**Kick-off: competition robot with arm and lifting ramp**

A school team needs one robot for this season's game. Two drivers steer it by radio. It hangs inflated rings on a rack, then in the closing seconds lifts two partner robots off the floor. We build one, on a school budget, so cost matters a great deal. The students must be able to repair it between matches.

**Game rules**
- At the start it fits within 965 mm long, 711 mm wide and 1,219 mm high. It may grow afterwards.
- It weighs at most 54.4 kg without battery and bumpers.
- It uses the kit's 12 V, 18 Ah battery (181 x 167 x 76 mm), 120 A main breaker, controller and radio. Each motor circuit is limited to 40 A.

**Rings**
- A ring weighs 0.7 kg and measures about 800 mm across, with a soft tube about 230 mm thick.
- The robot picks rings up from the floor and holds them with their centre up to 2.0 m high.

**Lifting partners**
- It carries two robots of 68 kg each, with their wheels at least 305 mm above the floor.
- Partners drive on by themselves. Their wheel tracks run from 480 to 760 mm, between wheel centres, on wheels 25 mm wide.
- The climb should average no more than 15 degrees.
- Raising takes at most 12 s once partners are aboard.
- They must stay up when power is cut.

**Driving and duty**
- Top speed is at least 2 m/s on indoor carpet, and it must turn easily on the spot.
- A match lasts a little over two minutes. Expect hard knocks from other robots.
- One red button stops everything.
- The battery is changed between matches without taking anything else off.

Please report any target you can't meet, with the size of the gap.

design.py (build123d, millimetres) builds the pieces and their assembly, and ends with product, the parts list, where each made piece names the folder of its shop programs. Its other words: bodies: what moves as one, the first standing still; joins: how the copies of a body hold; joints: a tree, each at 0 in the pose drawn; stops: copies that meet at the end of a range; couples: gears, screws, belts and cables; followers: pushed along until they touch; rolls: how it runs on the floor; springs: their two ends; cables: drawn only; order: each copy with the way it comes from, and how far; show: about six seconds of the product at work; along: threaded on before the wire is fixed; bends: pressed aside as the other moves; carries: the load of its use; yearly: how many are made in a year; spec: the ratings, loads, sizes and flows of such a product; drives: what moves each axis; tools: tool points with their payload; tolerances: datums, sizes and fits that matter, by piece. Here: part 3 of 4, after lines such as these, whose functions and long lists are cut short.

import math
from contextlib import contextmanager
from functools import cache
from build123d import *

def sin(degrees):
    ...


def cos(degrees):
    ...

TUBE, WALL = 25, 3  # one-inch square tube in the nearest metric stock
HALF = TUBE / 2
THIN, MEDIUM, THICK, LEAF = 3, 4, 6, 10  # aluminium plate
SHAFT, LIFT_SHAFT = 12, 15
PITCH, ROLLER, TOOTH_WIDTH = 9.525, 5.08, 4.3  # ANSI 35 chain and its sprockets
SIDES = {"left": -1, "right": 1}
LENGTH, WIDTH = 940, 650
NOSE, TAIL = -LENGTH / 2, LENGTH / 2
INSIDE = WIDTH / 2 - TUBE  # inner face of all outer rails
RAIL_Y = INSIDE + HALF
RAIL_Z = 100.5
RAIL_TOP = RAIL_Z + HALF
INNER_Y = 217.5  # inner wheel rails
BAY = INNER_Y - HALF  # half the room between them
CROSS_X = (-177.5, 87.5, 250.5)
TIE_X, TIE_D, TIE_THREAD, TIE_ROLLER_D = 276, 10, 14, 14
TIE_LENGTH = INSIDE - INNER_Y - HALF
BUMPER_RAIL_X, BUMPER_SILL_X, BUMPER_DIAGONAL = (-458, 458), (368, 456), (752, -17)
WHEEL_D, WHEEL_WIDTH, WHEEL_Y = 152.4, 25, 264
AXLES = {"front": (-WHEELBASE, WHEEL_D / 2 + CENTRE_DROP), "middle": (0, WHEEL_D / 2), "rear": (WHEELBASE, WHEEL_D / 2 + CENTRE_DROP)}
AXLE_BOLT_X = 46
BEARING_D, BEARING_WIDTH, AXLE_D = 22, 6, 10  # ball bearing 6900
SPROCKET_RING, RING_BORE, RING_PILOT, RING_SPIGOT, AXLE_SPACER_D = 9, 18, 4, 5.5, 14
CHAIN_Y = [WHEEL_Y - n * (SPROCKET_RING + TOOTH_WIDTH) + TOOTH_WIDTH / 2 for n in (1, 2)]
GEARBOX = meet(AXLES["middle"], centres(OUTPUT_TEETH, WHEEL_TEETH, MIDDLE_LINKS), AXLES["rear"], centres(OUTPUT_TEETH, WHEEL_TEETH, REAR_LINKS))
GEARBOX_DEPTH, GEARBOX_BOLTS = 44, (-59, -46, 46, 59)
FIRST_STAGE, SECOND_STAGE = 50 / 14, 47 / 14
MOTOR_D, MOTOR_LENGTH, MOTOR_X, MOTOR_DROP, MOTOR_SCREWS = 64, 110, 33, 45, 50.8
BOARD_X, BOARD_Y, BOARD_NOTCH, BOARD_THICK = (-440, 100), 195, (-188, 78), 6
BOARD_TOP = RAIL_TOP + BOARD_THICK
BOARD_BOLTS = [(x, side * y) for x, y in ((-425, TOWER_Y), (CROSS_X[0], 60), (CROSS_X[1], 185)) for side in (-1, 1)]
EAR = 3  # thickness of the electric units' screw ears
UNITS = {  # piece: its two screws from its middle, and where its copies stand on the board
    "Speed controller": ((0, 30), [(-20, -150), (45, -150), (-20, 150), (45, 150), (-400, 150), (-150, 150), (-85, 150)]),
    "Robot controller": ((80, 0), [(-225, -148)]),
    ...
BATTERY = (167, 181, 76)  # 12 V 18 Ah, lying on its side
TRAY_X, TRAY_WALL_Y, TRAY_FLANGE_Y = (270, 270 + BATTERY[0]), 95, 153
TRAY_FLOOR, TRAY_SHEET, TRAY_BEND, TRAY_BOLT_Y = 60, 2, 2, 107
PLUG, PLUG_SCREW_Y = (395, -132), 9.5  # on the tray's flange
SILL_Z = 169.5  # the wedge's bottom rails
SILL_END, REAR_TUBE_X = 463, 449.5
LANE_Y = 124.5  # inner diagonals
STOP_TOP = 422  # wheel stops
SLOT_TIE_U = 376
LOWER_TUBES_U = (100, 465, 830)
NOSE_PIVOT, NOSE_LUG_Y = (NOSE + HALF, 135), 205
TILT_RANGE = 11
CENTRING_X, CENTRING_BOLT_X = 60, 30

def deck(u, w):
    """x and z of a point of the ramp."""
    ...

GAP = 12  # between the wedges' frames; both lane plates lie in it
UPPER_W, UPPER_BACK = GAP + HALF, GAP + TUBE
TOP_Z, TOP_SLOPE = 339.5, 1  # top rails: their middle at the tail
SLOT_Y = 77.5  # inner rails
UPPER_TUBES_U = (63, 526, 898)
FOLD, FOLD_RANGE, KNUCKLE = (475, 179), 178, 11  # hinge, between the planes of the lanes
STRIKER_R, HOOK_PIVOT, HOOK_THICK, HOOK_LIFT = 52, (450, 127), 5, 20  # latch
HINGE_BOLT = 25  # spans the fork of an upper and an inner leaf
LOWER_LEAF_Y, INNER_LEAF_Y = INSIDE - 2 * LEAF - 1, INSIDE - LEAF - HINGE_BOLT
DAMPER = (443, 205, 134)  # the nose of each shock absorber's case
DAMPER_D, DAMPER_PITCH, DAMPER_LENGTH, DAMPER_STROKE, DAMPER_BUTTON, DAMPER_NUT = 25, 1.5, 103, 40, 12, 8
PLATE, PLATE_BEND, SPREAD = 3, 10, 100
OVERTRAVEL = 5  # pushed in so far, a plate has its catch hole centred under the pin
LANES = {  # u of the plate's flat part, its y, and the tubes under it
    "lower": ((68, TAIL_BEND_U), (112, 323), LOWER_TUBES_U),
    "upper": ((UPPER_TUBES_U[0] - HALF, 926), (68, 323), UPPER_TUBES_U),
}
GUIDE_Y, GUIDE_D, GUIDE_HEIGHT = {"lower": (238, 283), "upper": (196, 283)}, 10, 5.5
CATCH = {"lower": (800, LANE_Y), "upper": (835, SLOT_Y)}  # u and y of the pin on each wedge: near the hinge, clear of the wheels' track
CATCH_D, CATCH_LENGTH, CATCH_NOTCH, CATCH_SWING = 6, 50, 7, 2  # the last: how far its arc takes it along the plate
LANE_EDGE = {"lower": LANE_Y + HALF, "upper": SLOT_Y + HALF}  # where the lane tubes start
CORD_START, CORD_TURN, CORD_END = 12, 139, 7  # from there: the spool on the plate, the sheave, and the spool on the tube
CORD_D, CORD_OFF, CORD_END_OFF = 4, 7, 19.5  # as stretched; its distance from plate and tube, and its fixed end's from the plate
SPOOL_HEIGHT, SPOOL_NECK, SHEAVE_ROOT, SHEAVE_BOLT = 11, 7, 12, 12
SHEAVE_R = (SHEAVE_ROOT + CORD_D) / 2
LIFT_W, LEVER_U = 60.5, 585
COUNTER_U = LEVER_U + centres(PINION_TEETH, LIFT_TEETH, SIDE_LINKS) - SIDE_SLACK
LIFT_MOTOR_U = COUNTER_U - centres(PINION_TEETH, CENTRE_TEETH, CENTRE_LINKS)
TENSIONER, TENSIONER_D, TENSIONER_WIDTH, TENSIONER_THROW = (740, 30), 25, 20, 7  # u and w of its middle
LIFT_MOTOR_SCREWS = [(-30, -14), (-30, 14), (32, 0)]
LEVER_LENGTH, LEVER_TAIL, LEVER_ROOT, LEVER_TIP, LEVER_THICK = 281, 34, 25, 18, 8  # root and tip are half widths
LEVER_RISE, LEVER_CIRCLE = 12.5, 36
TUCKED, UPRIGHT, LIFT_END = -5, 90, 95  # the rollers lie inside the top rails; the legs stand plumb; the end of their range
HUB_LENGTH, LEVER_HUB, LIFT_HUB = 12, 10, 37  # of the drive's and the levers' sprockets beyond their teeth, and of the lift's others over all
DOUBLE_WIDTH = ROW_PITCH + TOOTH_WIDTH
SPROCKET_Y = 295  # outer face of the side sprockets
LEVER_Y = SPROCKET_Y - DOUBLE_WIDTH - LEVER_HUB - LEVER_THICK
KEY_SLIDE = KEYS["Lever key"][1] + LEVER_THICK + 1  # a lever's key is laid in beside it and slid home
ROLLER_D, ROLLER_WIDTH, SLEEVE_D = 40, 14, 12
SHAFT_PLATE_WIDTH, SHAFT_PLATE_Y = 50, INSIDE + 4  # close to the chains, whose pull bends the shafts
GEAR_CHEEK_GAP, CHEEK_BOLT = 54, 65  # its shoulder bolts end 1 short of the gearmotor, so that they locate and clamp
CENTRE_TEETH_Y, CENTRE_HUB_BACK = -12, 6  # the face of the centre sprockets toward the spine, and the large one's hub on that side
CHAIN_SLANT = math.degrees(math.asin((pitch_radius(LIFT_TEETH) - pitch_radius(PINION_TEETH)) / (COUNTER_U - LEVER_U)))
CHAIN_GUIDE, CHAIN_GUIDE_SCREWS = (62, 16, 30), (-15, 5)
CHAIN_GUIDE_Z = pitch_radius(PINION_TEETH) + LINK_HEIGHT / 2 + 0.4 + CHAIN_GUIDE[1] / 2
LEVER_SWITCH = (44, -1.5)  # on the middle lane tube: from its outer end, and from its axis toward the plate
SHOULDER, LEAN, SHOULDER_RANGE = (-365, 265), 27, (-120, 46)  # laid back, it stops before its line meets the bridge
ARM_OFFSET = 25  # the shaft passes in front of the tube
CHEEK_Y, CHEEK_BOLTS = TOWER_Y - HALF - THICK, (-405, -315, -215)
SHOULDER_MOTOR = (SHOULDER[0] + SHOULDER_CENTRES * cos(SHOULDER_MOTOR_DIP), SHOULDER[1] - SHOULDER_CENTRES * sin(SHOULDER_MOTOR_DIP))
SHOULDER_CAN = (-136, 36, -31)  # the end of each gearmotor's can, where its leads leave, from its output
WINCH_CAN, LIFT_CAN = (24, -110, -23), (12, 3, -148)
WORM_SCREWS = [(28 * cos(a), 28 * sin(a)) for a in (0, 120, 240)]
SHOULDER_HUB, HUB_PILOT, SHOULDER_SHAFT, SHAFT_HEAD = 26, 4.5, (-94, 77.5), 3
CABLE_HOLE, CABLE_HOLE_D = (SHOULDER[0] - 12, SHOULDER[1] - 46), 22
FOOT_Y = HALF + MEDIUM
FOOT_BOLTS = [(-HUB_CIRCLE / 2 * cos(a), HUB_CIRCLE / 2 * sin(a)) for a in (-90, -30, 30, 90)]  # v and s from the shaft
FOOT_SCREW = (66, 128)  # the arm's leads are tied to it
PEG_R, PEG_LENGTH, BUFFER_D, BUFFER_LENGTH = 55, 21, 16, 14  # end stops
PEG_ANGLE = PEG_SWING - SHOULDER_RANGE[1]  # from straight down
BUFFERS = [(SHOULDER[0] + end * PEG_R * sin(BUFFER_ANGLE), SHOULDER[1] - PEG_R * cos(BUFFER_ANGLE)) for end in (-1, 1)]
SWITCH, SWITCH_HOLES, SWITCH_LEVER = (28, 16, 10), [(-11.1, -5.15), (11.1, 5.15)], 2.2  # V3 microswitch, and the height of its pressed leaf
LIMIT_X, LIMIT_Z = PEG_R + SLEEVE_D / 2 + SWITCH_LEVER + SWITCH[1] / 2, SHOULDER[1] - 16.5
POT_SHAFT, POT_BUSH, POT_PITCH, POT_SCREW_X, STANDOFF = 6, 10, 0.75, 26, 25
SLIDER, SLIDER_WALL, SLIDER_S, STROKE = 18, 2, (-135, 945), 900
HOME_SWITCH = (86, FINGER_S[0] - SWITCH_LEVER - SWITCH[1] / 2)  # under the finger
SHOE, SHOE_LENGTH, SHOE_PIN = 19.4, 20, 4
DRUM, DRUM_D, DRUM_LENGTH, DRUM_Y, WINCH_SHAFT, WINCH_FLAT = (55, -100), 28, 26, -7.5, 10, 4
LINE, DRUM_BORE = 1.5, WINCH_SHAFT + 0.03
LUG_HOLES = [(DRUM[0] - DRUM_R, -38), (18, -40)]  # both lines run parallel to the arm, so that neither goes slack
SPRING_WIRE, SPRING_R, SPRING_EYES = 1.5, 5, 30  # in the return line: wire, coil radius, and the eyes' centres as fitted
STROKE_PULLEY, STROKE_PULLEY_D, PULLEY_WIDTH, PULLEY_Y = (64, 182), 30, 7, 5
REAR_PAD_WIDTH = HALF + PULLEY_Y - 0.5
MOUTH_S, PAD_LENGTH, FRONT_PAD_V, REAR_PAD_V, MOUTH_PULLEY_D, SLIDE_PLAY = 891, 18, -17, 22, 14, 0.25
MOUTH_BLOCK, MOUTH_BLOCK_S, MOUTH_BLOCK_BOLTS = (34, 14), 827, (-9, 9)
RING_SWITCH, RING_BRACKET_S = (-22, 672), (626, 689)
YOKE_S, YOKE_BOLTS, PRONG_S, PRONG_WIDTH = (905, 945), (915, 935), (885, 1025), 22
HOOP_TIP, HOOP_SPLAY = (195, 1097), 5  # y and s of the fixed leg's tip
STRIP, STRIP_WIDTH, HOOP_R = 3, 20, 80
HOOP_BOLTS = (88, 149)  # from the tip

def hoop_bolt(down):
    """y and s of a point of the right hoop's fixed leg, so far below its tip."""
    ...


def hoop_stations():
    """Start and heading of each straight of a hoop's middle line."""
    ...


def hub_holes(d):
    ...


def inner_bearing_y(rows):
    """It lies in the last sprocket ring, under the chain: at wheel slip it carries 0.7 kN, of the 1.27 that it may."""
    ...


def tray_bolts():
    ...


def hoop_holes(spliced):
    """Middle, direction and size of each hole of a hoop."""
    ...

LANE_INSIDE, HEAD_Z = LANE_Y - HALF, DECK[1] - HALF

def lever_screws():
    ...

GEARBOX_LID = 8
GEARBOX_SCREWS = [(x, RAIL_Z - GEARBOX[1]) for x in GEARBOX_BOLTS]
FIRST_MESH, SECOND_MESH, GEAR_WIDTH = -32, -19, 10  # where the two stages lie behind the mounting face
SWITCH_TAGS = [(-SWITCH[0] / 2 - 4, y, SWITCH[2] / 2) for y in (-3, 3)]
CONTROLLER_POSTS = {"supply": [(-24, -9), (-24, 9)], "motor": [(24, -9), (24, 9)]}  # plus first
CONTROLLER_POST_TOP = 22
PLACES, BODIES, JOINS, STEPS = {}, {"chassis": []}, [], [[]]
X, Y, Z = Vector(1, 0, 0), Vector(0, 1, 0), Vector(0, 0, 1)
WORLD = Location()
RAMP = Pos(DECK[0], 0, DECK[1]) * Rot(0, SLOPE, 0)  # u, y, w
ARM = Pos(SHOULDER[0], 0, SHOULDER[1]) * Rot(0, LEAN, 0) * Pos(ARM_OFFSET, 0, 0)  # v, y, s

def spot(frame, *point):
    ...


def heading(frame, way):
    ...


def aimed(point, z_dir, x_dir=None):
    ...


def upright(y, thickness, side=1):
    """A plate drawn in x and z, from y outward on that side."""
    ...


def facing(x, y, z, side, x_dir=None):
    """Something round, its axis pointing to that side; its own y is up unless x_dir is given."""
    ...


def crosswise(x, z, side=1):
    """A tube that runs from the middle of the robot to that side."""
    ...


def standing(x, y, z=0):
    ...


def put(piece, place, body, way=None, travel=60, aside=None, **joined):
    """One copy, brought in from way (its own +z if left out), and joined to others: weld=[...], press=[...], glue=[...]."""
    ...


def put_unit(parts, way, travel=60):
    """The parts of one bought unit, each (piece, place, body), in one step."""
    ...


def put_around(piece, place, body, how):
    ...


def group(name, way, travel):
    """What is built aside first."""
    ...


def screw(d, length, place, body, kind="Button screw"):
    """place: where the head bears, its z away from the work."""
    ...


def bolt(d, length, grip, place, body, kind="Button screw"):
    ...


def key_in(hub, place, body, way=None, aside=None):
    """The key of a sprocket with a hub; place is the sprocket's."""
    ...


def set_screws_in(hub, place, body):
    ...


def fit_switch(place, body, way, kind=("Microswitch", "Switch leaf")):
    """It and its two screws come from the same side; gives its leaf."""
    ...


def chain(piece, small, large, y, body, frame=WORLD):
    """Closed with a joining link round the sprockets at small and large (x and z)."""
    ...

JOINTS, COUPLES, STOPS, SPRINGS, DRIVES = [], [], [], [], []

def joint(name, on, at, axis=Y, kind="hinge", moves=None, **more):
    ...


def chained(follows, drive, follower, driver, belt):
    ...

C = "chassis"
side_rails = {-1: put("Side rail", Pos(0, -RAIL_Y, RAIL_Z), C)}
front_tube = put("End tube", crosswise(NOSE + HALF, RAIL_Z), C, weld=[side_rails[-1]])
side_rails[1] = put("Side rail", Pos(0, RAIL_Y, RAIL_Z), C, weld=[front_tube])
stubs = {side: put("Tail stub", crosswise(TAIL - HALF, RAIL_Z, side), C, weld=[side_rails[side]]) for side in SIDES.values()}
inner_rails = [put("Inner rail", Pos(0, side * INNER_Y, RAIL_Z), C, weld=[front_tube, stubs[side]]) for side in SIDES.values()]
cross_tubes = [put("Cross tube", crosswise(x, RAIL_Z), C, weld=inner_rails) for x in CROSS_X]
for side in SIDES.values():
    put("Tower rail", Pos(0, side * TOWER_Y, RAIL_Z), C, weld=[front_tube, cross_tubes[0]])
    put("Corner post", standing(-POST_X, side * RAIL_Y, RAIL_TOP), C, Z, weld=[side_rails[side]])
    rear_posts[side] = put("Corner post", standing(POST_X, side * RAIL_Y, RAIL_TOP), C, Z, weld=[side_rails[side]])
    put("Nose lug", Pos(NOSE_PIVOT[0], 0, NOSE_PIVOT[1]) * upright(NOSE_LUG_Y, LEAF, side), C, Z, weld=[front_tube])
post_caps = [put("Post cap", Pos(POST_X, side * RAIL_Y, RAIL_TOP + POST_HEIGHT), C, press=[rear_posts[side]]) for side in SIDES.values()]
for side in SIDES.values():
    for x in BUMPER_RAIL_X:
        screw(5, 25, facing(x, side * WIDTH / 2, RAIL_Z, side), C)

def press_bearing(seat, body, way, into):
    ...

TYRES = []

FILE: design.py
for hand, side in SIDES.items():
    for which, (x, z) in AXLES.items():
        piece = "Middle axle plate" if which == "middle" else "End axle plate"
        for plate_y, head_y in ((INSIDE - THIN, WIDTH / 2), (BAY - THIN, INNER_Y + HALF)):
            put(piece, Pos(x, 0, RAIL_Z) * upright(plate_y, THIN, side), C, Z, 80)
            for end in (-1, 1):
                bolt(5, 35, TUBE + THIN, facing(x + end * AXLE_BOLT_X, side * head_y, RAIL_Z, side), C)

    output = f"{hand} gearbox"
    case = facing(GEARBOX[0], side * BAY, GEARBOX[1], side)
    with group(output, Z, 120):
        middle, rotors = f"{hand} cluster gear", {end: f"{hand} {which} rotor" for end, which in ((side, "front"), (-side, "rear"))}
        _, shaft, cluster, *pinions = put_unit([("Drive gearbox", case, C), ("Gearbox output", case * Rot(0, 0, 90), output), ("Cluster gear", case * Pos(0, -MOTOR_DROP, 0), middle),
                                                      *[("Motor pinion", case * Pos(end * MOTOR_X, -MOTOR_DROP, 0), rotor) for end, rotor in rotors.items()]], Z)
        joint(middle, C, spot(case, 0, -MOTOR_DROP, SECOND_MESH), -Y)
        COUPLES.append({"follows": middle, "drive": output, "ratio": -SECOND_STAGE, "between": [cluster, shaft], "unit": True})
        for (end, rotor), pinion in zip(rotors.items(), pinions):
            face = case * Pos(end * MOTOR_X, -MOTOR_DROP, -GEARBOX_DEPTH)
            motor = put_unit([("Drive motor", face, C), ("Motor rotor", face, rotor)], Y * -side, 35)
            joint(rotor, C, face.position, -Y)
            COUPLES.append({"follows": rotor, "drive": middle, "ratio": -FIRST_STAGE, "between": [pinion, cluster], "unit": True})
            for up in (-1, 1):
                put("Button screw M5x16", case * Pos(end * MOTOR_X, up * MOTOR_SCREWS / 2 - MOTOR_DROP, GEARBOX_LID - GEARBOX_DEPTH), C, travel=55)
    for x, y in GEARBOX_SCREWS:
        screw(5, 35, case * Pos(x, y, TUBE), C)
    hub = case * Rot(0, 0, 90) * Pos(0, 0, CHAIN_Y[1] - TOOTH_WIDTH / 2 - BAY)
    pinion = put("Output sprocket", hub, output, travel=32)
    key_in("Output sprocket", hub, output)
    set_screws_in("Output sprocket", hub, output)
    joint(output, C, case.position, -Y)

    sprockets = {}
    for which, (x, z) in AXLES.items():
        body, face = f"{hand} {which} wheel", facing(x, side * WHEEL_Y, z, side)
        with group(body, -Z, 170):
            wheel, tread = put_unit([("Wheel", face, body), ("Tread", face, body)], Z)
            press_bearing(face * Pos(0, 0, WHEEL_WIDTH - BEARING_WIDTH), body, Y * side, wheel)
            rows, kind = (2, "Middle") if which == "middle" else (1, "End")
            for row in range(1, rows + 1):
                stack = face * Pos(0, 0, -row * (SPROCKET_RING + TOOTH_WIDTH))
                ring = put("Sprocket ring", stack * Pos(0, 0, TOOTH_WIDTH), body, Y * -side)
                sprockets[which, row] = put("Wheel sprocket", stack, body, Y * -side)
            for hole_x, hole_y, d in hub_holes(0):
                put(f"Tapping screw 4.2x{45 if rows == 2 else 32}", stack * Pos(hole_x, hole_y, 0) * Rot(180, 0, 0), body, travel=47)
            seat = facing(x, side * inner_bearing_y(rows), z, side)
            put(f"{kind} bearing spacer", seat * Pos(0, 0, BEARING_WIDTH), C, Y * -side)
            press_bearing(seat, body, Y * -side, ring)
            put(f"{kind} axle spacer", facing(x, side * BAY, z, side), C, Y * -side, 62)
            put("Outer axle spacer", face * Pos(0, 0, WHEEL_WIDTH), C)
        bolt(10, 110, INSIDE - BAY + THIN, facing(x, side * INSIDE, z, side), C, "Cap screw")
        joint(body, C, spot(face, 0, 0, WHEEL_WIDTH / 2), -Y)
        TYRES.append([body, tread])
    for which, x in (("front", -TIE_X), ("rear", TIE_X)):
        with group(f"{hand} {which} tie", Z, 60):
            seat = facing(x, side * (INNER_Y + HALF), RAIL_Z, side)
            put("Rail spacer", seat, C)
            put("Chain roller", seat * Pos(0, -0.08, 0.5), C, travel=TIE_LENGTH + 5)
        screw(5, 35, facing(x, side * WIDTH / 2, RAIL_Z, side), C)
        screw(5, 35, facing(x, side * BAY, RAIL_Z, -side), C)
    driven = f"{hand} middle wheel"
    chained(f"{hand} front wheel", driven, sprockets["front", 1], sprockets["middle", 1], chain("Front chain", AXLES["front"], AXLES["middle"], side * CHAIN_Y[0], C))
    chained(output, driven, pinion, sprockets["middle", 2], chain("Middle chain", GEARBOX, AXLES["middle"], side * CHAIN_Y[1], C))
    chained(f"{hand} rear wheel", output, sprockets["rear", 1], pinion, chain("Rear chain", GEARBOX, AXLES["rear"], side * CHAIN_Y[0], C))
    DRIVES.append({"joint": driven, "by": motor, "rated": 13, "peak": 70, "speed": 1800, "brake": False})

# ---------------------------------------------------------------- electrics
with group("board", Z, 120):
    put("Electronics board", Pos(0, 0, RAIL_TOP), C)
    for piece, ((dx, dy), spots) in UNITS.items():
        for x, y in spots:
            put(piece, Pos(x, y, BOARD_TOP), C)
            for end in (-1, 1):
                bolt(4, 16, EAR + BOARD_THICK, Pos(x + end * dx, y + end * dy, BOARD_TOP + EAR), C)
for x, y in BOARD_BOLTS:
    bolt(5, 40, BOARD_THICK + TUBE, Pos(x, y, BOARD_TOP), C)
PLUG_AT = Pos(*PLUG, RAIL_TOP + TRAY_SHEET)
with group("tray", Z, 70):
    put("Battery tray", WORLD, C)
    robot_plug = put("Robot plug", PLUG_AT, C)
    for end in (-1, 1):
        bolt(4, 12, EAR + TRAY_SHEET, PLUG_AT * Pos(0, end * PLUG_SCREW_Y, EAR), C)
for x, y in tray_bolts():
    bolt(5, 35, TRAY_SHEET + TUBE, Pos(x, y, RAIL_TOP + TRAY_SHEET), C)

# ---------------------------------------------------------------- shoulder tower
for side, piece in ((-1, "Idle cheek"), (1, "Drive cheek")):
    with group(piece.lower(), Z, 60):
        cheek_copy = put(piece, upright(CHEEK_Y, THICK, side), C, Z)
        seat = facing(SHOULDER[0], side * CHEEK_Y, SHOULDER[1], side)
        outer, inner = put_unit([("Shoulder bearing outer", seat, C), ("Shoulder bearing inner", seat, "arm")], Y * -side, 20)
        JOINS.append([outer, cheek_copy, "press"])
    for x in CHEEK_BOLTS:
        bolt(5, 40, THICK + TUBE, facing(x, side * CHEEK_Y, RAIL_Z, -side), C)
put("Grommet", facing(CABLE_HOLE[0], -CHEEK_Y, CABLE_HOLE[1], -1), C, travel=12)
case = facing(SHOULDER_MOTOR[0], CHEEK_Y + THICK, SHOULDER_MOTOR[1], -1)
shoulder_motor = put_unit([("Shoulder gearmotor", case, C), ("Shoulder gearmotor output", case * Rot(0, 0, 90), "shoulder pinion")], Y, 60)
for x, y in WORM_SCREWS:
    screw(6, 16, case * Pos(x, y, THICK), C)
SHOULDER_CHAIN_Y = FOOT_Y + SHOULDER_HUB + TOOTH_WIDTH / 2
hub = facing(SHOULDER_MOTOR[0], SHOULDER_CHAIN_Y + TOOTH_WIDTH / 2, SHOULDER_MOTOR[1], -1, Z)
shoulder_pinion = put("Small sprocket", hub, "shoulder pinion", -Y, 28)
key_in("Small sprocket", hub, "shoulder pinion", -Y)
set_screws_in("Small sprocket", hub, "shoulder pinion")
buffers = []
for x, z in BUFFERS:
    seat = facing(x, CHEEK_Y, z, -1)
    buffers.append(put_unit([("Rubber buffer", seat, C), ("Buffer core", seat, C)], -Y, 20)[0])
    screw(6, 20, seat * Pos(0, 0, BUFFER_LENGTH), C, "Cap screw")
LIMITS = [facing(SHOULDER[0] + end * LIMIT_X, CHEEK_Y - SWITCH[2] * (end < 0), LIMIT_Z, -end, Z) for end in (-1, 1)]
limit_leaves = [fit_switch(place, C, -Y) for place in LIMITS]


# ---------------------------------------------------------------- lane plates, the same on both wedges
def lane_tube_place(u, w, side, up):
    return RAMP * aimed((u, side * INSIDE, w), Z * up, Y * -side)


def fit_lane_plate(wedge, hand, face_w, up, catch_tube):
    """face_w: the frame's face that it lies on, which is waxed; up: the way from there to the plate. Its cord pulls 47 N when it is in, and 12 when it is out."""
    side, which = SIDES[hand], wedge.split()[0]
    body, (catch_u, catch_y), slots_u, edge = f"{hand} {which} plate", CATCH[which], LANES[which][2], LANE_EDGE[which]
    out, back = heading(RAMP, Z * up), slots_u[1] + HALF
    spool = RAMP * aimed((back + CORD_OFF, side * (edge + CORD_START), face_w), Z * -up, Y * side)
    anchor = RAMP * aimed((back, side * (edge + CORD_END), face_w - up * CORD_END_OFF), X)
    turn = RAMP * aimed((back, side * (edge + CORD_TURN), face_w - up * (CORD_OFF + SHEAVE_R)), X)
    put("Cord spool", anchor, wedge, travel=20)
    screw(3, 14, anchor * Pos(0, 0, SPOOL_HEIGHT), wedge)
    put("Cord sheave", turn * Pos(0, 0, 0.15), wedge, travel=20)
    put(f"Shoulder bolt 8x{SHEAVE_BOLT}", turn, wedge, travel=25)
    with group(body, out, 60):
        lane = put(f"{hand.capitalize()} {which} lane plate", RAMP * Pos(0, 0, min(face_w, face_w + up * PLATE)), body, out)
        put("Cord spool", spool, body)
        screw(3, 14, spool * Pos(0, 0, SPOOL_HEIGHT), body)
    stops = {}
    for u in slots_u:
        for y in GUIDE_Y[which]:
            seat = RAMP * aimed((u, side * y, face_w), Z * up)
            stops[u, y] = put("Plate guide", seat, wedge, travel=10)
            screw(4, 30, seat * Pos(0, 0, GUIDE_HEIGHT), wedge)
    pin = put("Catch pin", RAMP * aimed((catch_u, side * catch_y, face_w - up * TUBE), Z * up), wedge, travel=CATCH_LENGTH + 5, press=[catch_tube])
    eye = spool * Pos(0, 0, CORD_OFF)
    cord = put_around("Elastic cord", eye, wedge, "tied")
    SPRINGS.append({"copy": cord, "from": [body, list(eye.position)], "to": [wedge, list(spot(eye, CORD_TURN - CORD_START, 0, 0))]})  # only its run to the sheave
    STOPS.extend({"joint": body, "at": at, "between": [lane, stops[slots_u[1], y]]} for at, y in zip((SPREAD, -OVERTRAVEL), GUIDE_Y[which]))
    return lane, pin


# ---------------------------------------------------------------- lower wedge, TIG welded
L = "lower wedge"
U_WAY, W_WAY = heading(RAMP, X), heading(RAMP, Z)
lanes, pins, sills, lower_leaves, hooks, dampers, pads = {}, {}, {}, {}, {}, {}, []
with group(L, Z, 250):
    rear_tube = put("Rear tube", crosswise(REAR_TUBE_X, SILL_Z), L)
    inner_diagonals, diagonals = [], {}
    for side in SIDES.values():
        sill = sills[side] = put("Sill", Pos(0, side * RAIL_Y, SILL_Z), L, weld=[rear_tube])
        foot = put("Foot tube", crosswise(NOSE + HALF, SILL_Z, side), L, weld=[sill])
        posts = [put("Front post", standing(NOSE + HALF, side * y), L, Z, weld=[under]) for y, under in ((RAIL_Y, sill), (LANE_Y, foot))]
        head = put("Head tube", crosswise(NOSE + HALF, HEAD_Z, side), L, weld=posts)
        outer = put("Lower outer diagonal", RAMP * Pos(0, side * RAIL_Y, -HALF), L, Z, weld=[head, sill])
        inner = put("Lower inner diagonal", RAMP * Pos(0, side * LANE_Y, -HALF), L, Z, weld=[head, rear_tube])
        inner_diagonals.append(inner)
        diagonals[side] = (outer, inner)
        for u in LOWER_TUBES_U:
            put("Lower lane tube", lane_tube_place(u, -HALF, side, 1), L, weld=[outer, inner])
        stop_posts = [put("Stop post", standing(NOSE + HALF, side * y), L, Z, weld=[head]) for y in (RAIL_Y, LANE_Y)]
        put("Head tube", crosswise(NOSE + HALF, STOP_TOP - HALF, side), L, weld=stop_posts)
        put("Gusset", upright(WIDTH / 2, THIN, side), L, Y * side, weld=[sill, outer])
        put("Wedge lug", Pos(NOSE_PIVOT[0], 0, NOSE_PIVOT[1]) * upright(NOSE_LUG_Y - LEAF - 1, LEAF, side), L, -Z, weld=[foot])
        lower_leaves[side] = put("Lower leaf", upright(LOWER_LEAF_Y, LEAF, side), L, -Z, weld=[rear_tube])
        put("Damper bracket", aimed((REAR_TUBE_X - HALF - LEAF, side * DAMPER[1], DAMPER[2]), X, Y), L, -Z, weld=[rear_tube])
    put("Slot tie", RAMP * crosswise(SLOT_TIE_U, -TUBE - HALF), L, -W_WAY, weld=inner_diagonals)
    for hand, side in SIDES.items():
        put("Centring plate", facing(CENTRING_X, side * WIDTH / 2, SILL_Z, side, -Z), L)
        for end in (-1, 1):
            bolt(5, 35, TUBE + THIN, facing(CENTRING_X + end * CENTRING_BOLT_X, side * (WIDTH / 2 + THIN), SILL_Z, side), L)
        for x, z in [*[(x, SILL_Z) for x in BUMPER_SILL_X], deck(*BUMPER_DIAGONAL)]:
            screw(5, 25, facing(x, side * WIDTH / 2, z, side), L)
        nose = aimed((DAMPER[0], side * DAMPER[1], DAMPER[2]), X, Y)
        dampers[hand] = put_unit([("Damper", nose, L), ("Damper plunger", nose, f"{hand} damper")], -X, 75)
        put("Damper nut", nose * Pos(0, 0, REAR_TUBE_X - HALF - LEAF - DAMPER_NUT - DAMPER[0]), L, -X, 100)
        pads += [put("Rest pad", RAMP * Pos(0, side * y, 0), L, glue=[under]) for y, under in zip((RAIL_Y, LANE_Y), diagonals[side])]
        lanes[L, hand], pins[L, hand] = fit_lane_plate(L, hand, 0, 1, diagonals[side][1])
        hooks[hand] = put("Latch hook", Pos(HOOK_PIVOT[0], 0, HOOK_PIVOT[1]) * upright(LOWER_LEAF_Y - HOOK_THICK - 0.5, HOOK_THICK, side), f"{hand} hook", -Z)
        put("Shoulder bolt 8x6", facing(HOOK_PIVOT[0], side * LOWER_LEAF_Y, HOOK_PIVOT[1], -side), L, travel=20)
for side in SIDES.values():
    put("Shoulder bolt 8x12", facing(NOSE_PIVOT[0], side * NOSE_LUG_Y, NOSE_PIVOT[1], -side), C, travel=25)

# ---------------------------------------------------------------- upper wedge, TIG welded, with the lift
U = "upper wedge"
LEVER_WAY = Vector(-cos(LEVER_RISE), 0, sin(LEVER_RISE))
LEVER_KEY = Vector(sin(LEVER_RISE), 0, cos(LEVER_RISE))
LEVER_AT, COUNTER_AT, LIFT_MOTOR_AT = (deck(u, LIFT_W) for u in (LEVER_U, COUNTER_U, LIFT_MOTOR_U))
strikers, horns, levers = {}, {}, {}

with group(U, W_WAY, 260):
    low_bar = put("Rear low bar", RAMP * aimed((UPPER_TUBES_U[2], 0, UPPER_W), -Z, Y), U, Z)
    top_rails, upper_rails, shaft_plates = [], {}, {}
    for side in SIDES.values():
        diagonal = put("Upper outer diagonal", RAMP * Pos(0, side * RAIL_Y, UPPER_W), U, weld=[low_bar])
        post = put("Rear post", standing(TAIL - HALF, side * RAIL_Y), U, X, weld=[diagonal])
        for at, piece in ((LEVER_AT, "Lever shaft plate"), (COUNTER_AT, "Countershaft plate")):
            shaft_plates[at, side] = put(piece, Pos(at[0], 0, at[1]) * upright(SHAFT_PLATE_Y, THICK, side), U, Z, weld=[diagonal])
        rail = put("Top rail", Pos(TAIL, side * RAIL_Y, TOP_Z) * Rot(0, TOP_SLOPE, 0), U, weld=[diagonal, post, shaft_plates[LEVER_AT, side], shaft_plates[COUNTER_AT, side]])
        inner = put("Upper inner rail", RAMP * Pos(0, side * SLOT_Y, UPPER_W), U, weld=[low_bar])
        put("Front lane tube", lane_tube_place(UPPER_TUBES_U[0], UPPER_W, side, -1), U, weld=[rail, inner])
        put("Middle lane tube", lane_tube_place(UPPER_TUBES_U[1], UPPER_W, side, -1), U, weld=[diagonal, inner])
        put("Upper leaf", upright(INSIDE - LEAF, LEAF, side), U, X, weld=[post])
        put("Inner leaf", upright(INNER_LEAF_Y, THICK, side), U, X, weld=[low_bar])
        horns[side] = put("Horn", upright(DAMPER[1] - LEAF / 2, LEAF, side), U, X, weld=[low_bar])
        top_rails.append(rail)
        upper_rails[side] = inner
    bridge = put("Bridge", RAMP * crosswise(UPPER_TUBES_U[1], UPPER_BACK + HALF), U, weld=upper_rails.values())
    spine = put("Spine", RAMP * upright(0, THICK), U, W_WAY, 200, weld=[bridge, low_bar])
    put("Rear top bar", Pos(TAIL, 0, TOP_Z) * Rot(0, TOP_SLOPE, 0) * crosswise(-HALF, 0), U, weld=top_rails)
    for hand, side in SIDES.items():
        lanes[U, hand], pins[U, hand] = fit_lane_plate(U, hand, GAP, -1, upper_rails[side])
        strikers[hand] = put(f"Shoulder bolt 8x{HINGE_BOLT}", facing(FOLD[0], side * (INSIDE - LEAF), FOLD[1] + STRIKER_R, -side), U, travel=40)
    LEVER_SWITCH_AT = RAMP * aimed((UPPER_TUBES_U[1] - HALF, LEVER_SWITCH[0] - INSIDE, UPPER_W - LEVER_SWITCH[1]), -X, -Y)
    lever_leaf = fit_switch(LEVER_SWITCH_AT, U, -U_WAY)

    for x, z in (LEVER_AT, COUNTER_AT):
        put("Flanged bush", facing(x, 0, z, -1), U, travel=15, press=[spine])
        for side in SIDES.values():
            put("Flanged bush", facing(x, side * (SHAFT_PLATE_Y + THICK), z, side), U, travel=15, press=[shaft_plates[(x, z), side]])
    LIFT_CASE = RAMP * facing(LIFT_MOTOR_U, THICK, LIFT_W, -1)
    lift_motor = put_unit([("Lift gearmotor", LIFT_CASE, U), ("Lift gearmotor output", LIFT_CASE * Rot(0, 0, 90), "lift pinion")], Y, 95)
    hub = RAMP * facing(LIFT_MOTOR_U, CENTRE_TEETH_Y, LIFT_W, -1, Z)
    key_in("Lift pinion", hub, "lift pinion", W_WAY)
    lift_pinion = put("Lift pinion", hub, "lift pinion", -Y, 80)
    set_screws_in("Lift pinion", hub, "lift pinion")

    # Sprockets and spacers are held in line, and each shaft is pushed through them from the left; then each hub on the countershaft is slid aside for its key, and each lever's key is laid in beside its hub and slid home. The set screws only locate.
    # At the start of a lift a side chain pulls 3.4 kN and the centre one 2.9, of 3.6 allowed; the keys bear 100 to 125 MPa, and the countershaft 280.
    centre_hub = facing(COUNTER_AT[0], CENTRE_TEETH_Y, COUNTER_AT[1], -1, Z)
    centre_sprocket = put("Centre sprocket", centre_hub, "countershaft", Z, 100)
    with group("gear cheek", -Y, 40):
        gear_cheek = put("Gear cheek", RAMP * upright(GEAR_CHEEK_GAP, THICK, -1), U)
        cheek_bushes = [put("Flanged bush", facing(x, -GEAR_CHEEK_GAP - THICK, z, -1), U, travel=15, press=[gear_cheek]) for x, z in (LIFT_MOTOR_AT, COUNTER_AT)]
    small_hubs, lever_hubs, side_pinions, lever_sprockets = {}, {}, {}, {}
    for hand, side in SIDES.items():
        small_hubs[side] = facing(COUNTER_AT[0], side * SPROCKET_Y, COUNTER_AT[1], -side, Z)
        side_pinions[side] = put("Lift pinion", small_hubs[side], "countershaft", Z, 100)
        put("Thrust spacer", facing(COUNTER_AT[0], side * SPROCKET_Y, COUNTER_AT[1], side), "countershaft", X, 45)
        lever_hubs[side] = facing(LEVER_AT[0], side * SPROCKET_Y, LEVER_AT[1], -side, LEVER_KEY)
        with group(f"{hand} lever", Z, 120):
            lever_sprockets[side] = put("Lift sprocket", lever_hubs[side], "levers")
            arm = facing(LEVER_AT[0], side * LEVER_Y, LEVER_AT[1], side, LEVER_WAY)
            levers[side] = put("Lever", arm if side > 0 else arm * Pos(0, 0, LEVER_THICK) * Rot(180, 0, 0), "levers", Y * -side)
            for x, y in lever_screws():
                screw(6, 20, arm * Pos(x, y, 0) * Rot(180, 0, 0), "levers", "Cap screw")
            for which, seat in (("outer", arm * Pos(LEVER_LENGTH, 0, LEVER_THICK)), ("inner", arm * Pos(LEVER_LENGTH, 0, 0) * Rot(180, 0, 0))):
                put("Roller", seat * Pos(0, 0, 0.3), f"{hand} {which} roller")
                put("Roller sleeve", seat, "levers")
                joint(f"{hand} {which} roller", "levers", spot(seat, 0, 0, ROLLER_WIDTH / 2))
            sleeve = ROLLER_WIDTH + 2.6
            bolt(6, 50, LEVER_THICK + 2 * sleeve, arm * Pos(LEVER_LENGTH, 0, LEVER_THICK + sleeve), "levers")
        put("Thrust spacer", facing(LEVER_AT[0], side * SPROCKET_Y, LEVER_AT[1], side), "levers", U_WAY, 55)
    put("Countershaft", facing(COUNTER_AT[0], 0, COUNTER_AT[1], 1, Z), "countershaft", -Y, 660)
    put("Lever shaft", facing(LEVER_AT[0], 0, LEVER_AT[1], 1, LEVER_KEY), "levers", -Y, 660)
    for turn, way in ((0, Z), (180, -Z)):
        key_in("Centre sprocket", centre_hub * Rot(0, 0, turn), "countershaft", way, dict.fromkeys([centre_sprocket, gear_cheek, *cheek_bushes], Y * -(LIFT_HUB + 0.5)))
    set_screws_in("Centre sprocket", centre_hub, "countershaft")
    for u, w in LIFT_MOTOR_SCREWS:
        put("Cheek standoff", LIFT_CASE * Pos(u, w, THICK), U, W_WAY)
        put(f"Shoulder bolt 8x{CHEEK_BOLT}", LIFT_CASE * Pos(u, w, 2 * THICK + GEAR_CHEEK_GAP - CHEEK_BOLT), U, travel=CHEEK_BOLT + 15)
    chained("lift pinion", "countershaft", lift_pinion, centre_sprocket, chain("Centre chain", LIFT_MOTOR_AT, COUNTER_AT, CENTRE_TEETH_Y - DOUBLE_WIDTH / 2, U))
    for side in SIDES.values():
        key_in("Lift pinion", small_hubs[side], "countershaft", Z, {side_pinions[side]: Y * -side * (LIFT_HUB + 0.5)})
        set_screws_in("Lift pinion", small_hubs[side], "countershaft")
        key_in("Lift sprocket", lever_hubs[side], "levers", [Y * -side * KEY_SLIDE, LEVER_KEY * 40])
        set_screws_in("Lift sprocket", lever_hubs[side], "levers")
        seat = RAMP * facing(TENSIONER[0], side * INSIDE, TENSIONER[1], -side, X)
        put("Chain tensioner", seat, U, travel=30)
        screw(5, 45, seat * Pos(-TENSIONER_THROW, 0, TENSIONER_WIDTH), U)
        side_chain = chain("Side chain", COUNTER_AT, LEVER_AT, side * (SPROCKET_Y - DOUBLE_WIDTH / 2), U)
        run = RAMP * Pos(COUNTER_U, 0, LIFT_W) * Rot(0, CHAIN_SLANT, 0) * Pos(0, side * (SHAFT_PLATE_Y - CHAIN_GUIDE[2] / 2), CHAIN_GUIDE_Z)
        put("Chain guide", run * Pos(-17, 0, 0), U, Y * -side, 40)
        for x in CHAIN_GUIDE_SCREWS:
            screw(4, 35, run * facing(x, -side * CHAIN_GUIDE[2] / 2, 0, -side), U)
        chained("countershaft", "lift", side_pinions[side], lever_sprockets[side], side_chain)
for side in SIDES.values():
    put(f"Shoulder bolt 8x{HINGE_BOLT}", facing(FOLD[0], side * (INSIDE - LEAF), FOLD[1], -side), U, travel=40)

# ---------------------------------------------------------------- arm
A, S = "arm", "slider"
V_WAY, S_WAY = heading(ARM, X), heading(ARM, Z)
ALONG_ARM = aimed((0, 0, 0), X, Z)  # a tube or bar up the arm, its top to the back
HOOPS = {side: ARM * aimed((-SLIDER / 2 - MEDIUM - STRIP / 2, side * HOOP_TIP[0], HOOP_TIP[1]), (0, -cos(HOOP_SPLAY), -side * sin(HOOP_SPLAY)), X) for side in SIDES.values()}
with group(A, [Z * 75, X * -32, Z * 200], 0):
    arm_tube = put("Arm tube", ARM * ALONG_ARM, A)
    foot_plates = {}
    for side, piece in ((-1, "Winch foot plate"), (1, "Pulley foot plate")):
        foot_plates[side] = put(piece, ARM * upright(HALF, MEDIUM, side), A, Y * side, weld=[arm_tube])
        put("Mouth plate", ARM * upright(HALF, THIN, side), A, Y * side, weld=[arm_tube])
    put("Switch bracket", ARM * upright(HALF, THIN, -1), A, -Y, weld=[arm_tube])
    HOME_SWITCH_AT = ARM * facing(HOME_SWITCH[0], MEDIUM - HALF, HOME_SWITCH[1], 1)
    put("Switch pad", HOME_SWITCH_AT * Pos(0, 0, -MEDIUM), A, V_WAY, weld=[foot_plates[-1]])
    home_leaf = fit_switch(HOME_SWITCH_AT, A, Y)
    put("Mouth block", ARM * Pos(-HALF - MOUTH_BLOCK[1] / 2, 0, MOUTH_BLOCK_S) * ALONG_ARM, A, -V_WAY)
    for s in MOUTH_BLOCK_BOLTS:
        bolt(5, 40, TUBE + 2 * THIN, ARM * facing(-HALF - MOUTH_BLOCK[1] / 2, -HALF - THIN, MOUTH_BLOCK_S + s, -1), A)
    RING_SWITCH_AT = ARM * Pos(RING_SWITCH[0], 0, RING_SWITCH[1]) * upright(-HALF, SWITCH[2]) * Rot(0, 0, 90)
    fit_switch(RING_SWITCH_AT, A, Y, ("Ring switch", "Whisker"))

    WINCH_CASE = ARM * facing(DRUM[0], -FOOT_Y, DRUM[1], 1, X)
    winch = put_unit([("Winch gearmotor", WINCH_CASE, A), ("Winch gearmotor output", WINCH_CASE, "winch drum")], -Y, 40)
    for x, y in WORM_SCREWS:
        screw(5, 12, WINCH_CASE * Pos(x, y, MEDIUM), A)
    put("Drum", WINCH_CASE * Pos(0, 0, FOOT_Y + DRUM_Y), "winch drum", travel=40)
    put("Set screw M5x6", WINCH_CASE * aimed((WINCH_FLAT + 6, 0, FOOT_Y + DRUM_Y + DRUM_LENGTH / 2), X), "winch drum", travel=20)
    STROKE_POT = ARM * facing(STROKE_PULLEY[0], FOOT_Y, STROKE_PULLEY[1], -1)
    put_unit([("Stroke sensor", STROKE_POT, A), ("Stroke sensor shaft", STROKE_POT, "stroke pulley")], Y, 20)
    seat = STROKE_POT * Pos(0, 0, FOOT_Y - PULLEY_Y - PULLEY_WIDTH)
    put("Stroke pulley", seat, "stroke pulley", travel=30)
    put("Set screw M3x3", seat * aimed((POT_SHAFT / 2 + 3, 0, PULLEY_WIDTH / 2), X), "stroke pulley", travel=20)

    screw(5, 12, ARM * facing(FOOT_SCREW[0], -FOOT_Y, FOOT_SCREW[1], -1), A)
    for v, s in FOOT_BOLTS:
        put("Standoff", ARM * facing(v - ARM_OFFSET, -HALF, s, 1), A, -V_WAY)
    SHAFT_HUB = ARM * facing(-ARM_OFFSET, FOOT_Y, 0, 1, -X)
    put("Shoulder hub", SHAFT_HUB, A)
    big = ARM * facing(-ARM_OFFSET, FOOT_Y + SHOULDER_HUB, 0, 1, X)
    with group("shoulder sprocket", Y, 60):
        shoulder_sprocket = put("Shoulder sprocket", big, A)
        seat = big * Pos(-PEG_R * sin(PEG_ANGLE - LEAN), PEG_R * cos(PEG_ANGLE - LEAN), TOOTH_WIDTH)
        peg = put("Stop peg", seat, A)
        put("Peg screw with thread lock", seat * Pos(0, 0, -TOOTH_WIDTH) * Rot(180, 0, 0), A, travel=18)
    for v, s in FOOT_BOLTS:
        bolt(5, 70, TOOTH_WIDTH + SHOULDER_HUB + 2 * FOOT_Y, big * Pos(v, -s, TOOTH_WIDTH), A, "Cap screw")

    with group(S, S_WAY, 1100):
        slider = put("Slider", ARM * ALONG_ARM, S)
        lug = put("Shove lug", ARM * upright(-MEDIUM / 2, MEDIUM), S, V_WAY, weld=[slider])
        put("Slider shoe", ARM * Pos(0, 0, SLIDER_S[0]), S, -S_WAY)
        put("Shoe pin", ARM * facing(0, -SLIDER / 2, SLIDER_S[0] + SHOE_LENGTH / 2, 1), S, travel=25, press=[slider])
    SPRING_S = LUG_HOLES[0][1] - SPRING_R - 0.2
    JOINS.append([put_around("Line spring", ARM * Pos(LUG_HOLES[0][0], 0, SPRING_S), S, "threaded"), lug, "linked"])
    put("Front pad", ARM * Pos(FRONT_PAD_V, 0, MOUTH_S) * ALONG_ARM, A, -V_WAY)
    rear_pad = put("Rear pad", ARM * Pos(SLIDER / 2 + SLIDE_PLAY + 10, REAR_PAD_WIDTH / 2 - HALF, MOUTH_S) * ALONG_ARM, A, V_WAY)
    put("Mouth pulley", ARM * facing(REAR_PAD_V, PULLEY_Y, MOUTH_S, 1), "mouth pulley", V_WAY)
    for v in (FRONT_PAD_V, REAR_PAD_V):
        bolt(5, 40, TUBE + 2 * THIN, ARM * facing(v, HALF + THIN, MOUTH_S, 1), A, "Cap screw")

    with group("cradle", -V_WAY, 60):
        yoke = put("Yoke", ARM * aimed((-SLIDER / 2 - MEDIUM, 0, 0), X, Y), S)
        put("Hoop link", ARM * aimed((-SLIDER / 2, 0, hoop_bolt(HOOP_BOLTS[0])[1]), X, Y), S)
        for hand, side in SIDES.items():
            put(f"{hand.capitalize()} hoop", HOOPS[side], S, -V_WAY)
            inside = [HOOPS[side] * aimed(point + way * STRIP / 2, way, Z * -side) for point, way, d in hoop_holes(side < 0)]
            bolt(5, 20, 2 * STRIP + MEDIUM, inside[0], S)
            bolt(5, 16, STRIP + MEDIUM, inside[1], S)
            put("Ring tab", inside[2], S, travel=30)
            bolt(5, 16, 2 * STRIP, inside[2] * Pos(0, 0, STRIP), S)
            if side < 0:
                point, way = hoop_stations()[-1]
                put("Hoop finger", HOOPS[side] * aimed(point + way.rotate(Axis.Z, 90) * STRIP / 2, way.rotate(Axis.Z, 90), way), S)
                for seat in inside[3:]:
                    bolt(4, 12, 2 * STRIP, seat, S)
    for s in YOKE_BOLTS:
        bolt(5, 30, MEDIUM + SLIDER, ARM * aimed((-SLIDER / 2 - MEDIUM, 0, s), -X), S)
put("Long shoulder spacer", facing(SHOULDER[0], -FOOT_Y - 0.1, SHOULDER[1], -1), A, [(V_WAY + S_WAY) * 32, Z * 30, X * -220])
put("Short shoulder spacer", SHAFT_HUB * Pos(0, 0, SHOULDER_HUB + HUB_PILOT + 0.1), A, V_WAY, 40)
seat = facing(SHOULDER[0], SHOULDER_SHAFT[1], SHOULDER[1], -1, Z)
put("Shoulder shaft", seat, A, Y, 175)
put("Set screw M5x6", SHAFT_HUB * aimed((SHAFT / 2 + 6, 0, SHOULDER_HUB / 2), X), A, travel=30)
for end in (-1, 1):
    put("Standoff", facing(SHOULDER[0] + end * POT_SCREW_X, -CHEEK_Y - THICK, SHOULDER[1], -1), C, travel=30)
SHOULDER_POT = facing(SHOULDER[0], -CHEEK_Y - THICK - STANDOFF - MEDIUM, SHOULDER[1], 1)
with group("shoulder potentiometer", -Y, 30):
    put("Pot bracket", SHOULDER_POT, C)
    put_unit([("Shoulder potentiometer", SHOULDER_POT, C), ("Shoulder potentiometer shaft", SHOULDER_POT, A)], -Y, 30)
for end in (-1, 1):
    screw(5, 35, SHOULDER_POT * Pos(end * POT_SCREW_X, 0, 0) * Rot(180, 0, 0), C)
put("Set screw M3x3", seat * aimed((POT_SHAFT / 2 + 3, 0, SHOULDER_SHAFT[1] - SHOULDER_SHAFT[0] - 6), X), A, travel=15)
chained("shoulder pinion", "shoulder", shoulder_pinion, shoulder_sprocket, chain("Shoulder chain", SHOULDER_MOTOR, SHOULDER, SHOULDER_CHAIN_Y, C))

# ---------------------------------------------------------------- battery, from the tail
BATTERY_AT = Pos(sum(TRAY_X) / 2, 0, TRAY_FLOOR + TRAY_SHEET) * Rot(0, 0, 180)
battery = put("Battery", BATTERY_AT, C, [Z * 12, X * 240])
JOINS.append([put_around("Battery strap", BATTERY_AT * Pos(0, 0, -TRAY_SHEET), C, "tied"), battery, "tie"])  # it closes by hook and loop
put("Battery plug", PLUG_AT * Pos(24, 0, 8), C, X, 70, press=[robot_plug])  # its sprung contacts hold it, and it pulls out by hand

# ================================================================ how it moves
joint("shoulder", C, (SHOULDER[0], 0, SHOULDER[1]), moves=A, range=list(SHOULDER_RANGE))
joint("shoulder pinion", C, (SHOULDER_MOTOR[0], CHEEK_Y, SHOULDER_MOTOR[1]))
joint("extension", A, spot(ARM, 0, 0, MOUTH_S), S_WAY, "slide", S, range=[0, STROKE])
joint("winch drum", A, WINCH_CASE.position)
joint("stroke pulley", A, STROKE_POT.position)
joint("mouth pulley", A, spot(ARM, REAR_PAD_V, PULLEY_Y, MOUTH_S))
for name, d, way in (("winch drum", DRUM_D, 1), ("stroke pulley", STROKE_PULLEY_D, -1), ("mouth pulley", MOUTH_PULLEY_D, 1)):
    COUPLES.append({"follows": name, "drive": "extension", "ratio": way * 360 / math.pi / (d + LINE), "cable": True})
STOPS += [{"joint": "extension", "at": 0, "between": [lug, arm_tube]}, {"joint": "extension", "at": STROKE, "between": [lug, rear_pad]}]
STOPS += [{"joint": "shoulder", "at": at, "between": [peg, buffer]} for at, buffer in zip(SHOULDER_RANGE[::-1], buffers)]

# To refold it, one person pins each plate in and each hook open, lifts the toe over, and pulls the pins.
joint("tilt", C, (NOSE_PIVOT[0], 0, NOSE_PIVOT[1]), -Y, moves=L, range=[0, TILT_RANGE], holds_by="load")
joint("fold", L, (FOLD[0], 0, FOLD[1]), moves=U, range=[0, FOLD_RANGE], after={"lift": TUCKED}, holds_by="load")
joint("lift", U, (LEVER_AT[0], 0, LEVER_AT[1]), moves="levers", range=[TUCKED, LIFT_END])
joint("countershaft", U, (COUNTER_AT[0], 0, COUNTER_AT[1]))
joint("lift pinion", U, LIFT_CASE.position)
STOPS += [
    {"joint": "tilt", "at": 0, "between": [sills[-1], post_caps[0]]},
    {"joint": "fold", "at": 0, "between": [lanes[U, "left"], pads[0]]},
    {"joint": "fold", "at": FOLD_RANGE, "between": [strikers["left"], lower_leaves[-1]]},
]
BENDS = [[leaf, peg] for leaf in limit_leaves] + [[lever_leaf, levers[-1]], [home_leaf, lug]]
FOLLOWERS, PINS_CLEAR = [], 10  # by this much of the fold the catch pins have left the plates
for hand, side in SIDES.items():
    joint(f"{hand} hook", L, (HOOK_PIVOT[0], side * LOWER_LEAF_Y, HOOK_PIVOT[1]), -Y, range=[0, HOOK_LIFT])
    FOLLOWERS.append({"joint": f"{hand} hook", "between": [hooks[hand], strikers[hand]], "toward": -1})
    STOPS += [{"joint": f"{hand} hook", "at": at, "between": [hooks[hand], rear_tube]} for at in (0, HOOK_LIFT)]
    case, plunger = dampers[hand]
    joint(f"{hand} damper", L, (DAMPER[0], side * DAMPER[1], DAMPER[2]), -X, "slide", range=[0, DAMPER_STROKE])
    FOLLOWERS.append({"joint": f"{hand} damper", "between": [plunger, horns[side]], "toward": -1})
    STOPS += [{"joint": f"{hand} damper", "at": at, "between": [plunger, case]} for at in (0, DAMPER_STROKE)]
    for wedge, other, w in ((L, U, 0), (U, L, GAP)):
        at = spot(RAMP, UPPER_TUBES_U[1], side * GUIDE_Y["lower"][1], w)
        joint(f"{hand} {wedge.split()[0]} plate", wedge, at, Y * side, "slide", range=[-OVERTRAVEL, SPREAD], after={"fold": PINS_CLEAR}, holds_by=[lanes[wedge, hand], pins[other, hand]])

DRIVES += [
    {"joint": "shoulder", "by": shoulder_motor, "rated": 45, "peak": 140, "speed": 50, "brake": True},  # 600:1; a ring at full reach takes 33 N m
    {"joint": "extension", "by": winch, "rated": 275, "peak": 640, "speed": 395, "brake": True},  # the shove starts at 235 N, and 265 with the slider's friction
    {"joint": "lift", "by": lift_motor, "rated": 308, "peak": 400, "speed": 11, "brake": True},  # 7290:1, and the clutch sets the peak; two robots take 290 N m at the start, and nothing with the legs plumb
]


# ================================================================ wiring and lines
# Rail      Source                                          Current    Feeds
# 12 V      battery, SB50 plug, 120 A main breaker          230 A peak distribution block, by 6 AWG
# 12 V      drive breaker block, 4 x 40 A                   40 A each  speed controllers 1 to 4, one drive motor each, by 10 AWG
# 12 V      small breaker panel, 3 x 30 A                   30 A each  speed controllers 5 (shoulder), 6 (winch), 7 (lift), by 12 AWG
# 12 V      small breaker panel, 20 A                       2 A        robot controller, by 16 AWG, and through its serial lead the radio
# 7.2 V     backup battery                                  0.7 A      robot controller and radio while the main rail dips
# 5 V       robot controller                                0.5 A      potentiometer, stroke sensor, encoders and switches
# PWM 1 to 7 go to the speed controllers, whose fans run from their own supply posts.
# Analogue 1: shoulder potentiometer; 2: stroke sensor. Digital 1 to 3: left, right and lift encoders; 4, 5: shoulder limits; 6: ring; 7: levers stowed; 8: slider home.
# Leads are tied to the tubes and end in crimped lugs or keyed plugs, the battery's under rubber boots; ties, lugs and boots are undrawn
# The worms are the brakes; the drive motors brake by shorting. The main breaker's button is the stop and cuts every drive; so does a lost radio link.
CABLES = []
LOOP_S = 55  # the arm's leads pass round the shoulder shaft at this distance
MAIN, BRANCH, LIGHT, THIN_LEAD, SIGNAL = 7, 4.2, 3.4, 2.4, 1.5  # outside diameters of 6, 10, 12, 16 and 24 AWG wire
POLES = ((-1, "#c0281e rubber"), (1, "black rubber"))
SIGNAL_COLOURS = [[f"{colour} rubber" for colour in cores] for cores in (("white", "#8a2030", "black"), ("white", "#c0281e", "black"), ("#e8a0a8", "white", "#e8c030"))]


def cable(d, finish, *runs):
    """Each run is a body and the corners along it, which are rounded; from one run to the next the cable hangs free."""
    through = []
    for body, *corners in runs:
        points = [Vector(c) for c in corners]
        ways = [(b - a).normalized() for a, b in zip(points, points[1:])]
        room = [(b - a).length / (2 - (a is points[0]) - (b is points[-1]) or 1) for a, b in zip(points, points[1:])]
        stations = [(points[0], ways[0])]
        for n, corner in enumerate(points[1:-1]):
            reach = min(room[n], room[n + 1], (12 + 3 * d) * max(1, 1 + 1.5 * ways[n].dot(ways[n + 1])))
            stations += [(corner - ways[n] * reach, ways[n]), (corner + ways[n + 1] * reach, ways[n + 1])]
        for point, way in [*stations, (points[-1], ways[-1])]:
            if not through or (point - Vector(through[-1][1])).length > 0.5:
                through.append([body, [round(c, 2) for c in point], [round(c, 3) for c in way]])
    CABLES.append({"d": d, "finish": finish, "through": through})


def terminal(piece, x, y, z, number=0):
    return Vector(*UNITS[piece][1][number], BOARD_TOP) + Vector(x, y, z)


def above(point, z):
    return Vector(point.X, point.Y, z)


def arch(d, finish, start, end, z, *via):
    """From one terminal on the board to another, at the height z."""
    cable(d, finish, (C, start, above(start, z), *[(x, y, z) for x, y in via], above(end, z), end))


def post(number, pair, pole):
    return terminal("Speed controller", *CONTROLLER_POSTS[pair][pole > 0], CONTROLLER_POST_TOP, number)


def in_frame(frame, *points):
    return [spot(frame, *point) for point in points]


HEADER = [terminal("Robot controller", x, -32, 28) for x in (*range(-63, -6, 8), *range(9, 66, 7))]


def signal(number, terminals, way, body, corners, *runs):
    """One core from each terminal, side by side, to that header of the robot controller, where the slack lies in a loop."""
    pin, swing = HEADER[number], (38, -26, 20, -44)[number % 4]
    loop = [(pin.X + swing, -160, 176 + number), (pin.X + 1.3 * swing, -228 + 6 * (number % 3), 150 + number), (pin.X, -222 + 5 * (number % 4), 160 + number), above(pin, 166 + number)]
    for core, start in enumerate(terminals):
        off = core - (len(terminals) - 1) / 2
        route = [[on, *[Vector(c) + Vector(0.9, 0.8, 1) * off for c in points]] for on, *points in ((body, *corners), *runs)]
        route[0][1:1] = [start, start + way * 24]
        route[-1] += [Vector(c) + Vector(0, 2.5, 1.2) * off for c in loop] + [pin + Y * 2.5 * off]
        cable(SIGNAL, SIGNAL_COLOURS[number % 3][core], *route)


def switch_leads(place):
    return in_frame(place, *SWITCH_TAGS), heading(place, -X)


def pot_leads(place):
    return in_frame(place, *[(x, 0, -22) for x in (-5, 0, 5)]), heading(place, -Z)


def round_shoulder(y, dx, dz):
    """The end of a run on the arm, over the shaft, and the start of the next, out through the idle cheek's grommet."""
    x, z = CABLE_HOLE[0] + dx, CABLE_HOLE[1] + dz
    return in_frame(ARM, (-ARM_OFFSET - LOOP_S, y, LOOP_S), (-ARM_OFFSET - LOOP_S, y, 20)), [(x, -CHEEK_Y + 8, z), (x, -CHEEK_Y - 38, z)]


def through_ramp(y):
    """From the upper wedge's rear, round the fold, under the lane and down beside the nose pivot: the end of one run, a whole run, and the start of the next."""
    upper = [spot(RAMP, UPPER_TUBES_U[2] - 40, y, UPPER_BACK + 14), (TAIL - 12, y, 232)]
    lower = (L, (TAIL - 8, y, 146), (TAIL - 50, y, 146), *in_frame(RAMP, (UPPER_TUBES_U[2] - 60, y, -TUBE - 8), (50, y, -TUBE - 8)), (NOSE + 38, y, 260))
    return upper, lower, [(NOSE + 45, math.copysign(BOARD_Y - 5, y), 205), (NOSE + 90, math.copysign(BOARD_Y - 5, y), 185)]


CROSSING_X = CROSS_X[0] + 8  # leads cross the board here, clear of the arm's foot
for pole, colour in POLES:
    post_at, plug = spot(BATTERY_AT, 2 - BATTERY[0] / 2, pole * 70, BATTERY[2] - 12), spot(PLUG_AT, 58, pole * 8, 8)
    turn = plug + X * (28 - pole * 5)
    cable(MAIN, colour, (C, post_at, (turn.X, post_at.Y, post_at.Z), turn, plug))
    plug, start = spot(PLUG_AT, -24, pole * 8, 8), Vector(-14, pole * 8 - 85, BOARD_TOP + 8)
    bus = [terminal("Distribution block", x, pole * 15, 42) for x in (-24, -12, 14)]
    forward = [plug, plug - X * 75, (235, start.Y, 142), (140, start.Y, 142), start + X * 90]
    if pole < 0:
        line, load = (terminal("Main breaker", -12, y, 40) for y in (16, -16))
        cable(MAIN, colour, (C, *forward, start - X * 315, above(start - X * 315, 200), above(line, 200), line))
        arch(MAIN, colour, load, bus[0], 200, (-300, -160), (-170, -110))
    else:
        cable(MAIN, colour, (C, *forward, start - X * 75, above(start - X * 75, 196), above(bus[0], 196), bus[0]))
    arch(MAIN, colour, bus[1], terminal("Small breaker panel", -26, pole * 40, 26), 194)
    arch(MAIN, colour, bus[2], terminal("Drive breaker block", -25, pole * 20, 20), 200)

    for number, (side, end) in enumerate((side, end) for side in SIDES.values() for end in (-1, 1)):
        arch(BRANCH, colour, terminal("Drive breaker block", 24 + pole * 4, 20 * number - 30, 20), post(number, "supply", pole), 192 + 2.5 * pole + 8 * (end < 0))
        motor = Vector(GEARBOX[0] + end * MOTOR_X + pole * 8, side * (BAY - GEARBOX_DEPTH - MOTOR_LENGTH), GEARBOX[1] - MOTOR_DROP)
        start, turn = post(number, "motor", pole), motor - Y * side * 22
        cable(BRANCH, colour, (C, start, above(start, 178), (110, start.Y * 0.8, 178), above(turn, 160), turn, motor))
    for number, via in ((4, [(-100, 110), (-190, 185 + pole * 3), (-380, 185 + pole * 3)]), (5, []), (6, [])):
        arch(LIGHT, colour, terminal("Small breaker panel", 20 + pole * 6, 20 * number - 90, 18), post(number, "supply", pole), 188 + 2 * pole, *via)
    arch(THIN_LEAD, colour, terminal("Small breaker panel", 20 + pole * 6, -30, 18), terminal("Robot controller", 55, 25 + pole * 6, 30), 172)
    arch(THIN_LEAD, colour, terminal("Backup battery", pole * 12, 15, 30), terminal("Robot controller", 25 + pole * 4.5, 30, 28), 167 + 2 * pole)

    start, motor = post(4, "motor", pole), spot(facing(SHOULDER_MOTOR[0], CHEEK_Y + THICK, SHOULDER_MOTOR[1], -1), *SHOULDER_CAN) + Y * pole * 8
    cable(LIGHT, colour, (C, start, above(start, 192), (motor.X - 33, start.Y + 6, 196), motor - X * 33, motor))

    v, y, s = DRUM[0] + WINCH_CAN[0], WINCH_CAN[2] - FOOT_Y + pole * 5, DRUM[1] - WINCH_CAN[1]
    on_arm, on_chassis = round_shoulder(y, pole * 2, -3)
    end = post(5, "motor", pole)
    cable(LIGHT, colour, (A, *in_frame(ARM, (v, y, s), (v, y, LOOP_S)), *on_arm),
          (C, *on_chassis, (CROSSING_X + pole * 2, -95, 172), (CROSSING_X + pole * 2, 80, 182), above(end, 192), end))

    upper, lower, on_chassis = through_ramp(150 + pole * 3)
    end = post(6, "motor", pole)
    motor = in_frame(LIFT_CASE * Pos(LIFT_CAN), (pole * 8, 0, 0), (pole * 8, 0, pole * 8 - 42))
    cable(LIGHT, colour, (U, *motor, spot(RAMP, COUNTER_U, 215 + pole * -20, 24), *upper), lower, (C, *on_chassis, (-140, BOARD_Y - 5 + pole * 2, 194), above(end, 194), end))

for y, colour in zip((-9, -3, 3, 9), ("#c0281e", "white", "#e8c030", "black")):  # the radio's supply and serial lines
    arch(SIGNAL, f"{colour} rubber", terminal("Radio modem", 14, 10 + y, 32), terminal("Robot controller", -55, 20 + y, 30), 175)

signal(0, *pot_leads(SHOULDER_POT), C, [])
on_arm, on_chassis = round_shoulder(-30, -2.5, 2.5)
s = STROKE_PULLEY[1]
signal(1, *pot_leads(STROKE_POT), A, [*in_frame(ARM, (-22, 32, s - 60), (-22, -30, s - 70), (-30, -30, 75)), *on_arm], (C, *on_chassis))
on_arm, on_chassis = round_shoulder(-25, 2.5, 3)
signal(3, *switch_leads(RING_SWITCH_AT), A, [*in_frame(ARM, (-15, -11, 560), (-15, -11, 200), (-20, -25, 130), (-30, -25, 75)), *on_arm], (C, *on_chassis))
on_arm, on_chassis = round_shoulder(-35, 5.5, -0.5)
signal(16, *switch_leads(HOME_SWITCH_AT), A, [*in_frame(ARM, (124, -30, 25), (70, -35, 70), (-30, -35, 65)), *on_arm], (C, *on_chassis))
upper, lower, on_chassis = through_ramp(-150)
over_lane = in_frame(RAMP, (UPPER_TUBES_U[1] - 20, -205, 44), (LEVER_U, -215, 44), (660, -245, 16), (800, -215, 16))
signal(2, *switch_leads(LEVER_SWITCH_AT), U, [*over_lane, *upper], lower, (C, *on_chassis))
upper, lower, on_chassis = through_ramp(159)
signal(4, in_frame(LIFT_CASE * Pos(LIFT_CAN), *[(x, -11, 0) for x in (-2, 0, 2)]), Y, U, [spot(RAMP, COUNTER_U, 170, 20), *upper], lower, (C, *on_chassis, (CROSSING_X, 180, 200), (CROSSING_X, -100, 180)))
for number, place in zip((5, 6), LIMITS):
    x, y, z = CROSSING_X - 2 * number + 6, CHEEK_Y - 3, 100 + 4 * number
    signal(number, *switch_leads(place), C, [(place.position.X + 8, y, z + 4), (x, y, z + 4), (x, -60, z + 4), (x, -95, 165)])
for number, side in zip((7, 8), SIDES.values()):
    encoder = [Vector(GEARBOX[0] + x, side * (BAY - GEARBOX_DEPTH), GEARBOX[1] + 20) for x in (-2, 0, 2)]
    signal(number, encoder, Y * -side, C, [(110, side * 120, 172), (-5, side * 100, 176), (-90, -105, 176)])
for number, (x, y) in enumerate(UNITS["Speed controller"][1]):
    socket = [terminal("Speed controller", -24 + dx, math.copysign(21, -y), 18, number) for dx in (-1.2, 1.2)]
    rear = [(x - 24, 140, 176), (-330, 165, 186), (-200, 165, 195)] if x < CROSS_X[0] else [above(socket[0], 176 + 2 * number)]
    signal(9 + number, socket, Z, C, rear + ([(max(x, CROSSING_X), 100, 206), (-120, -90, 206)] if y > 0 else [(-90, -130, 184)]))
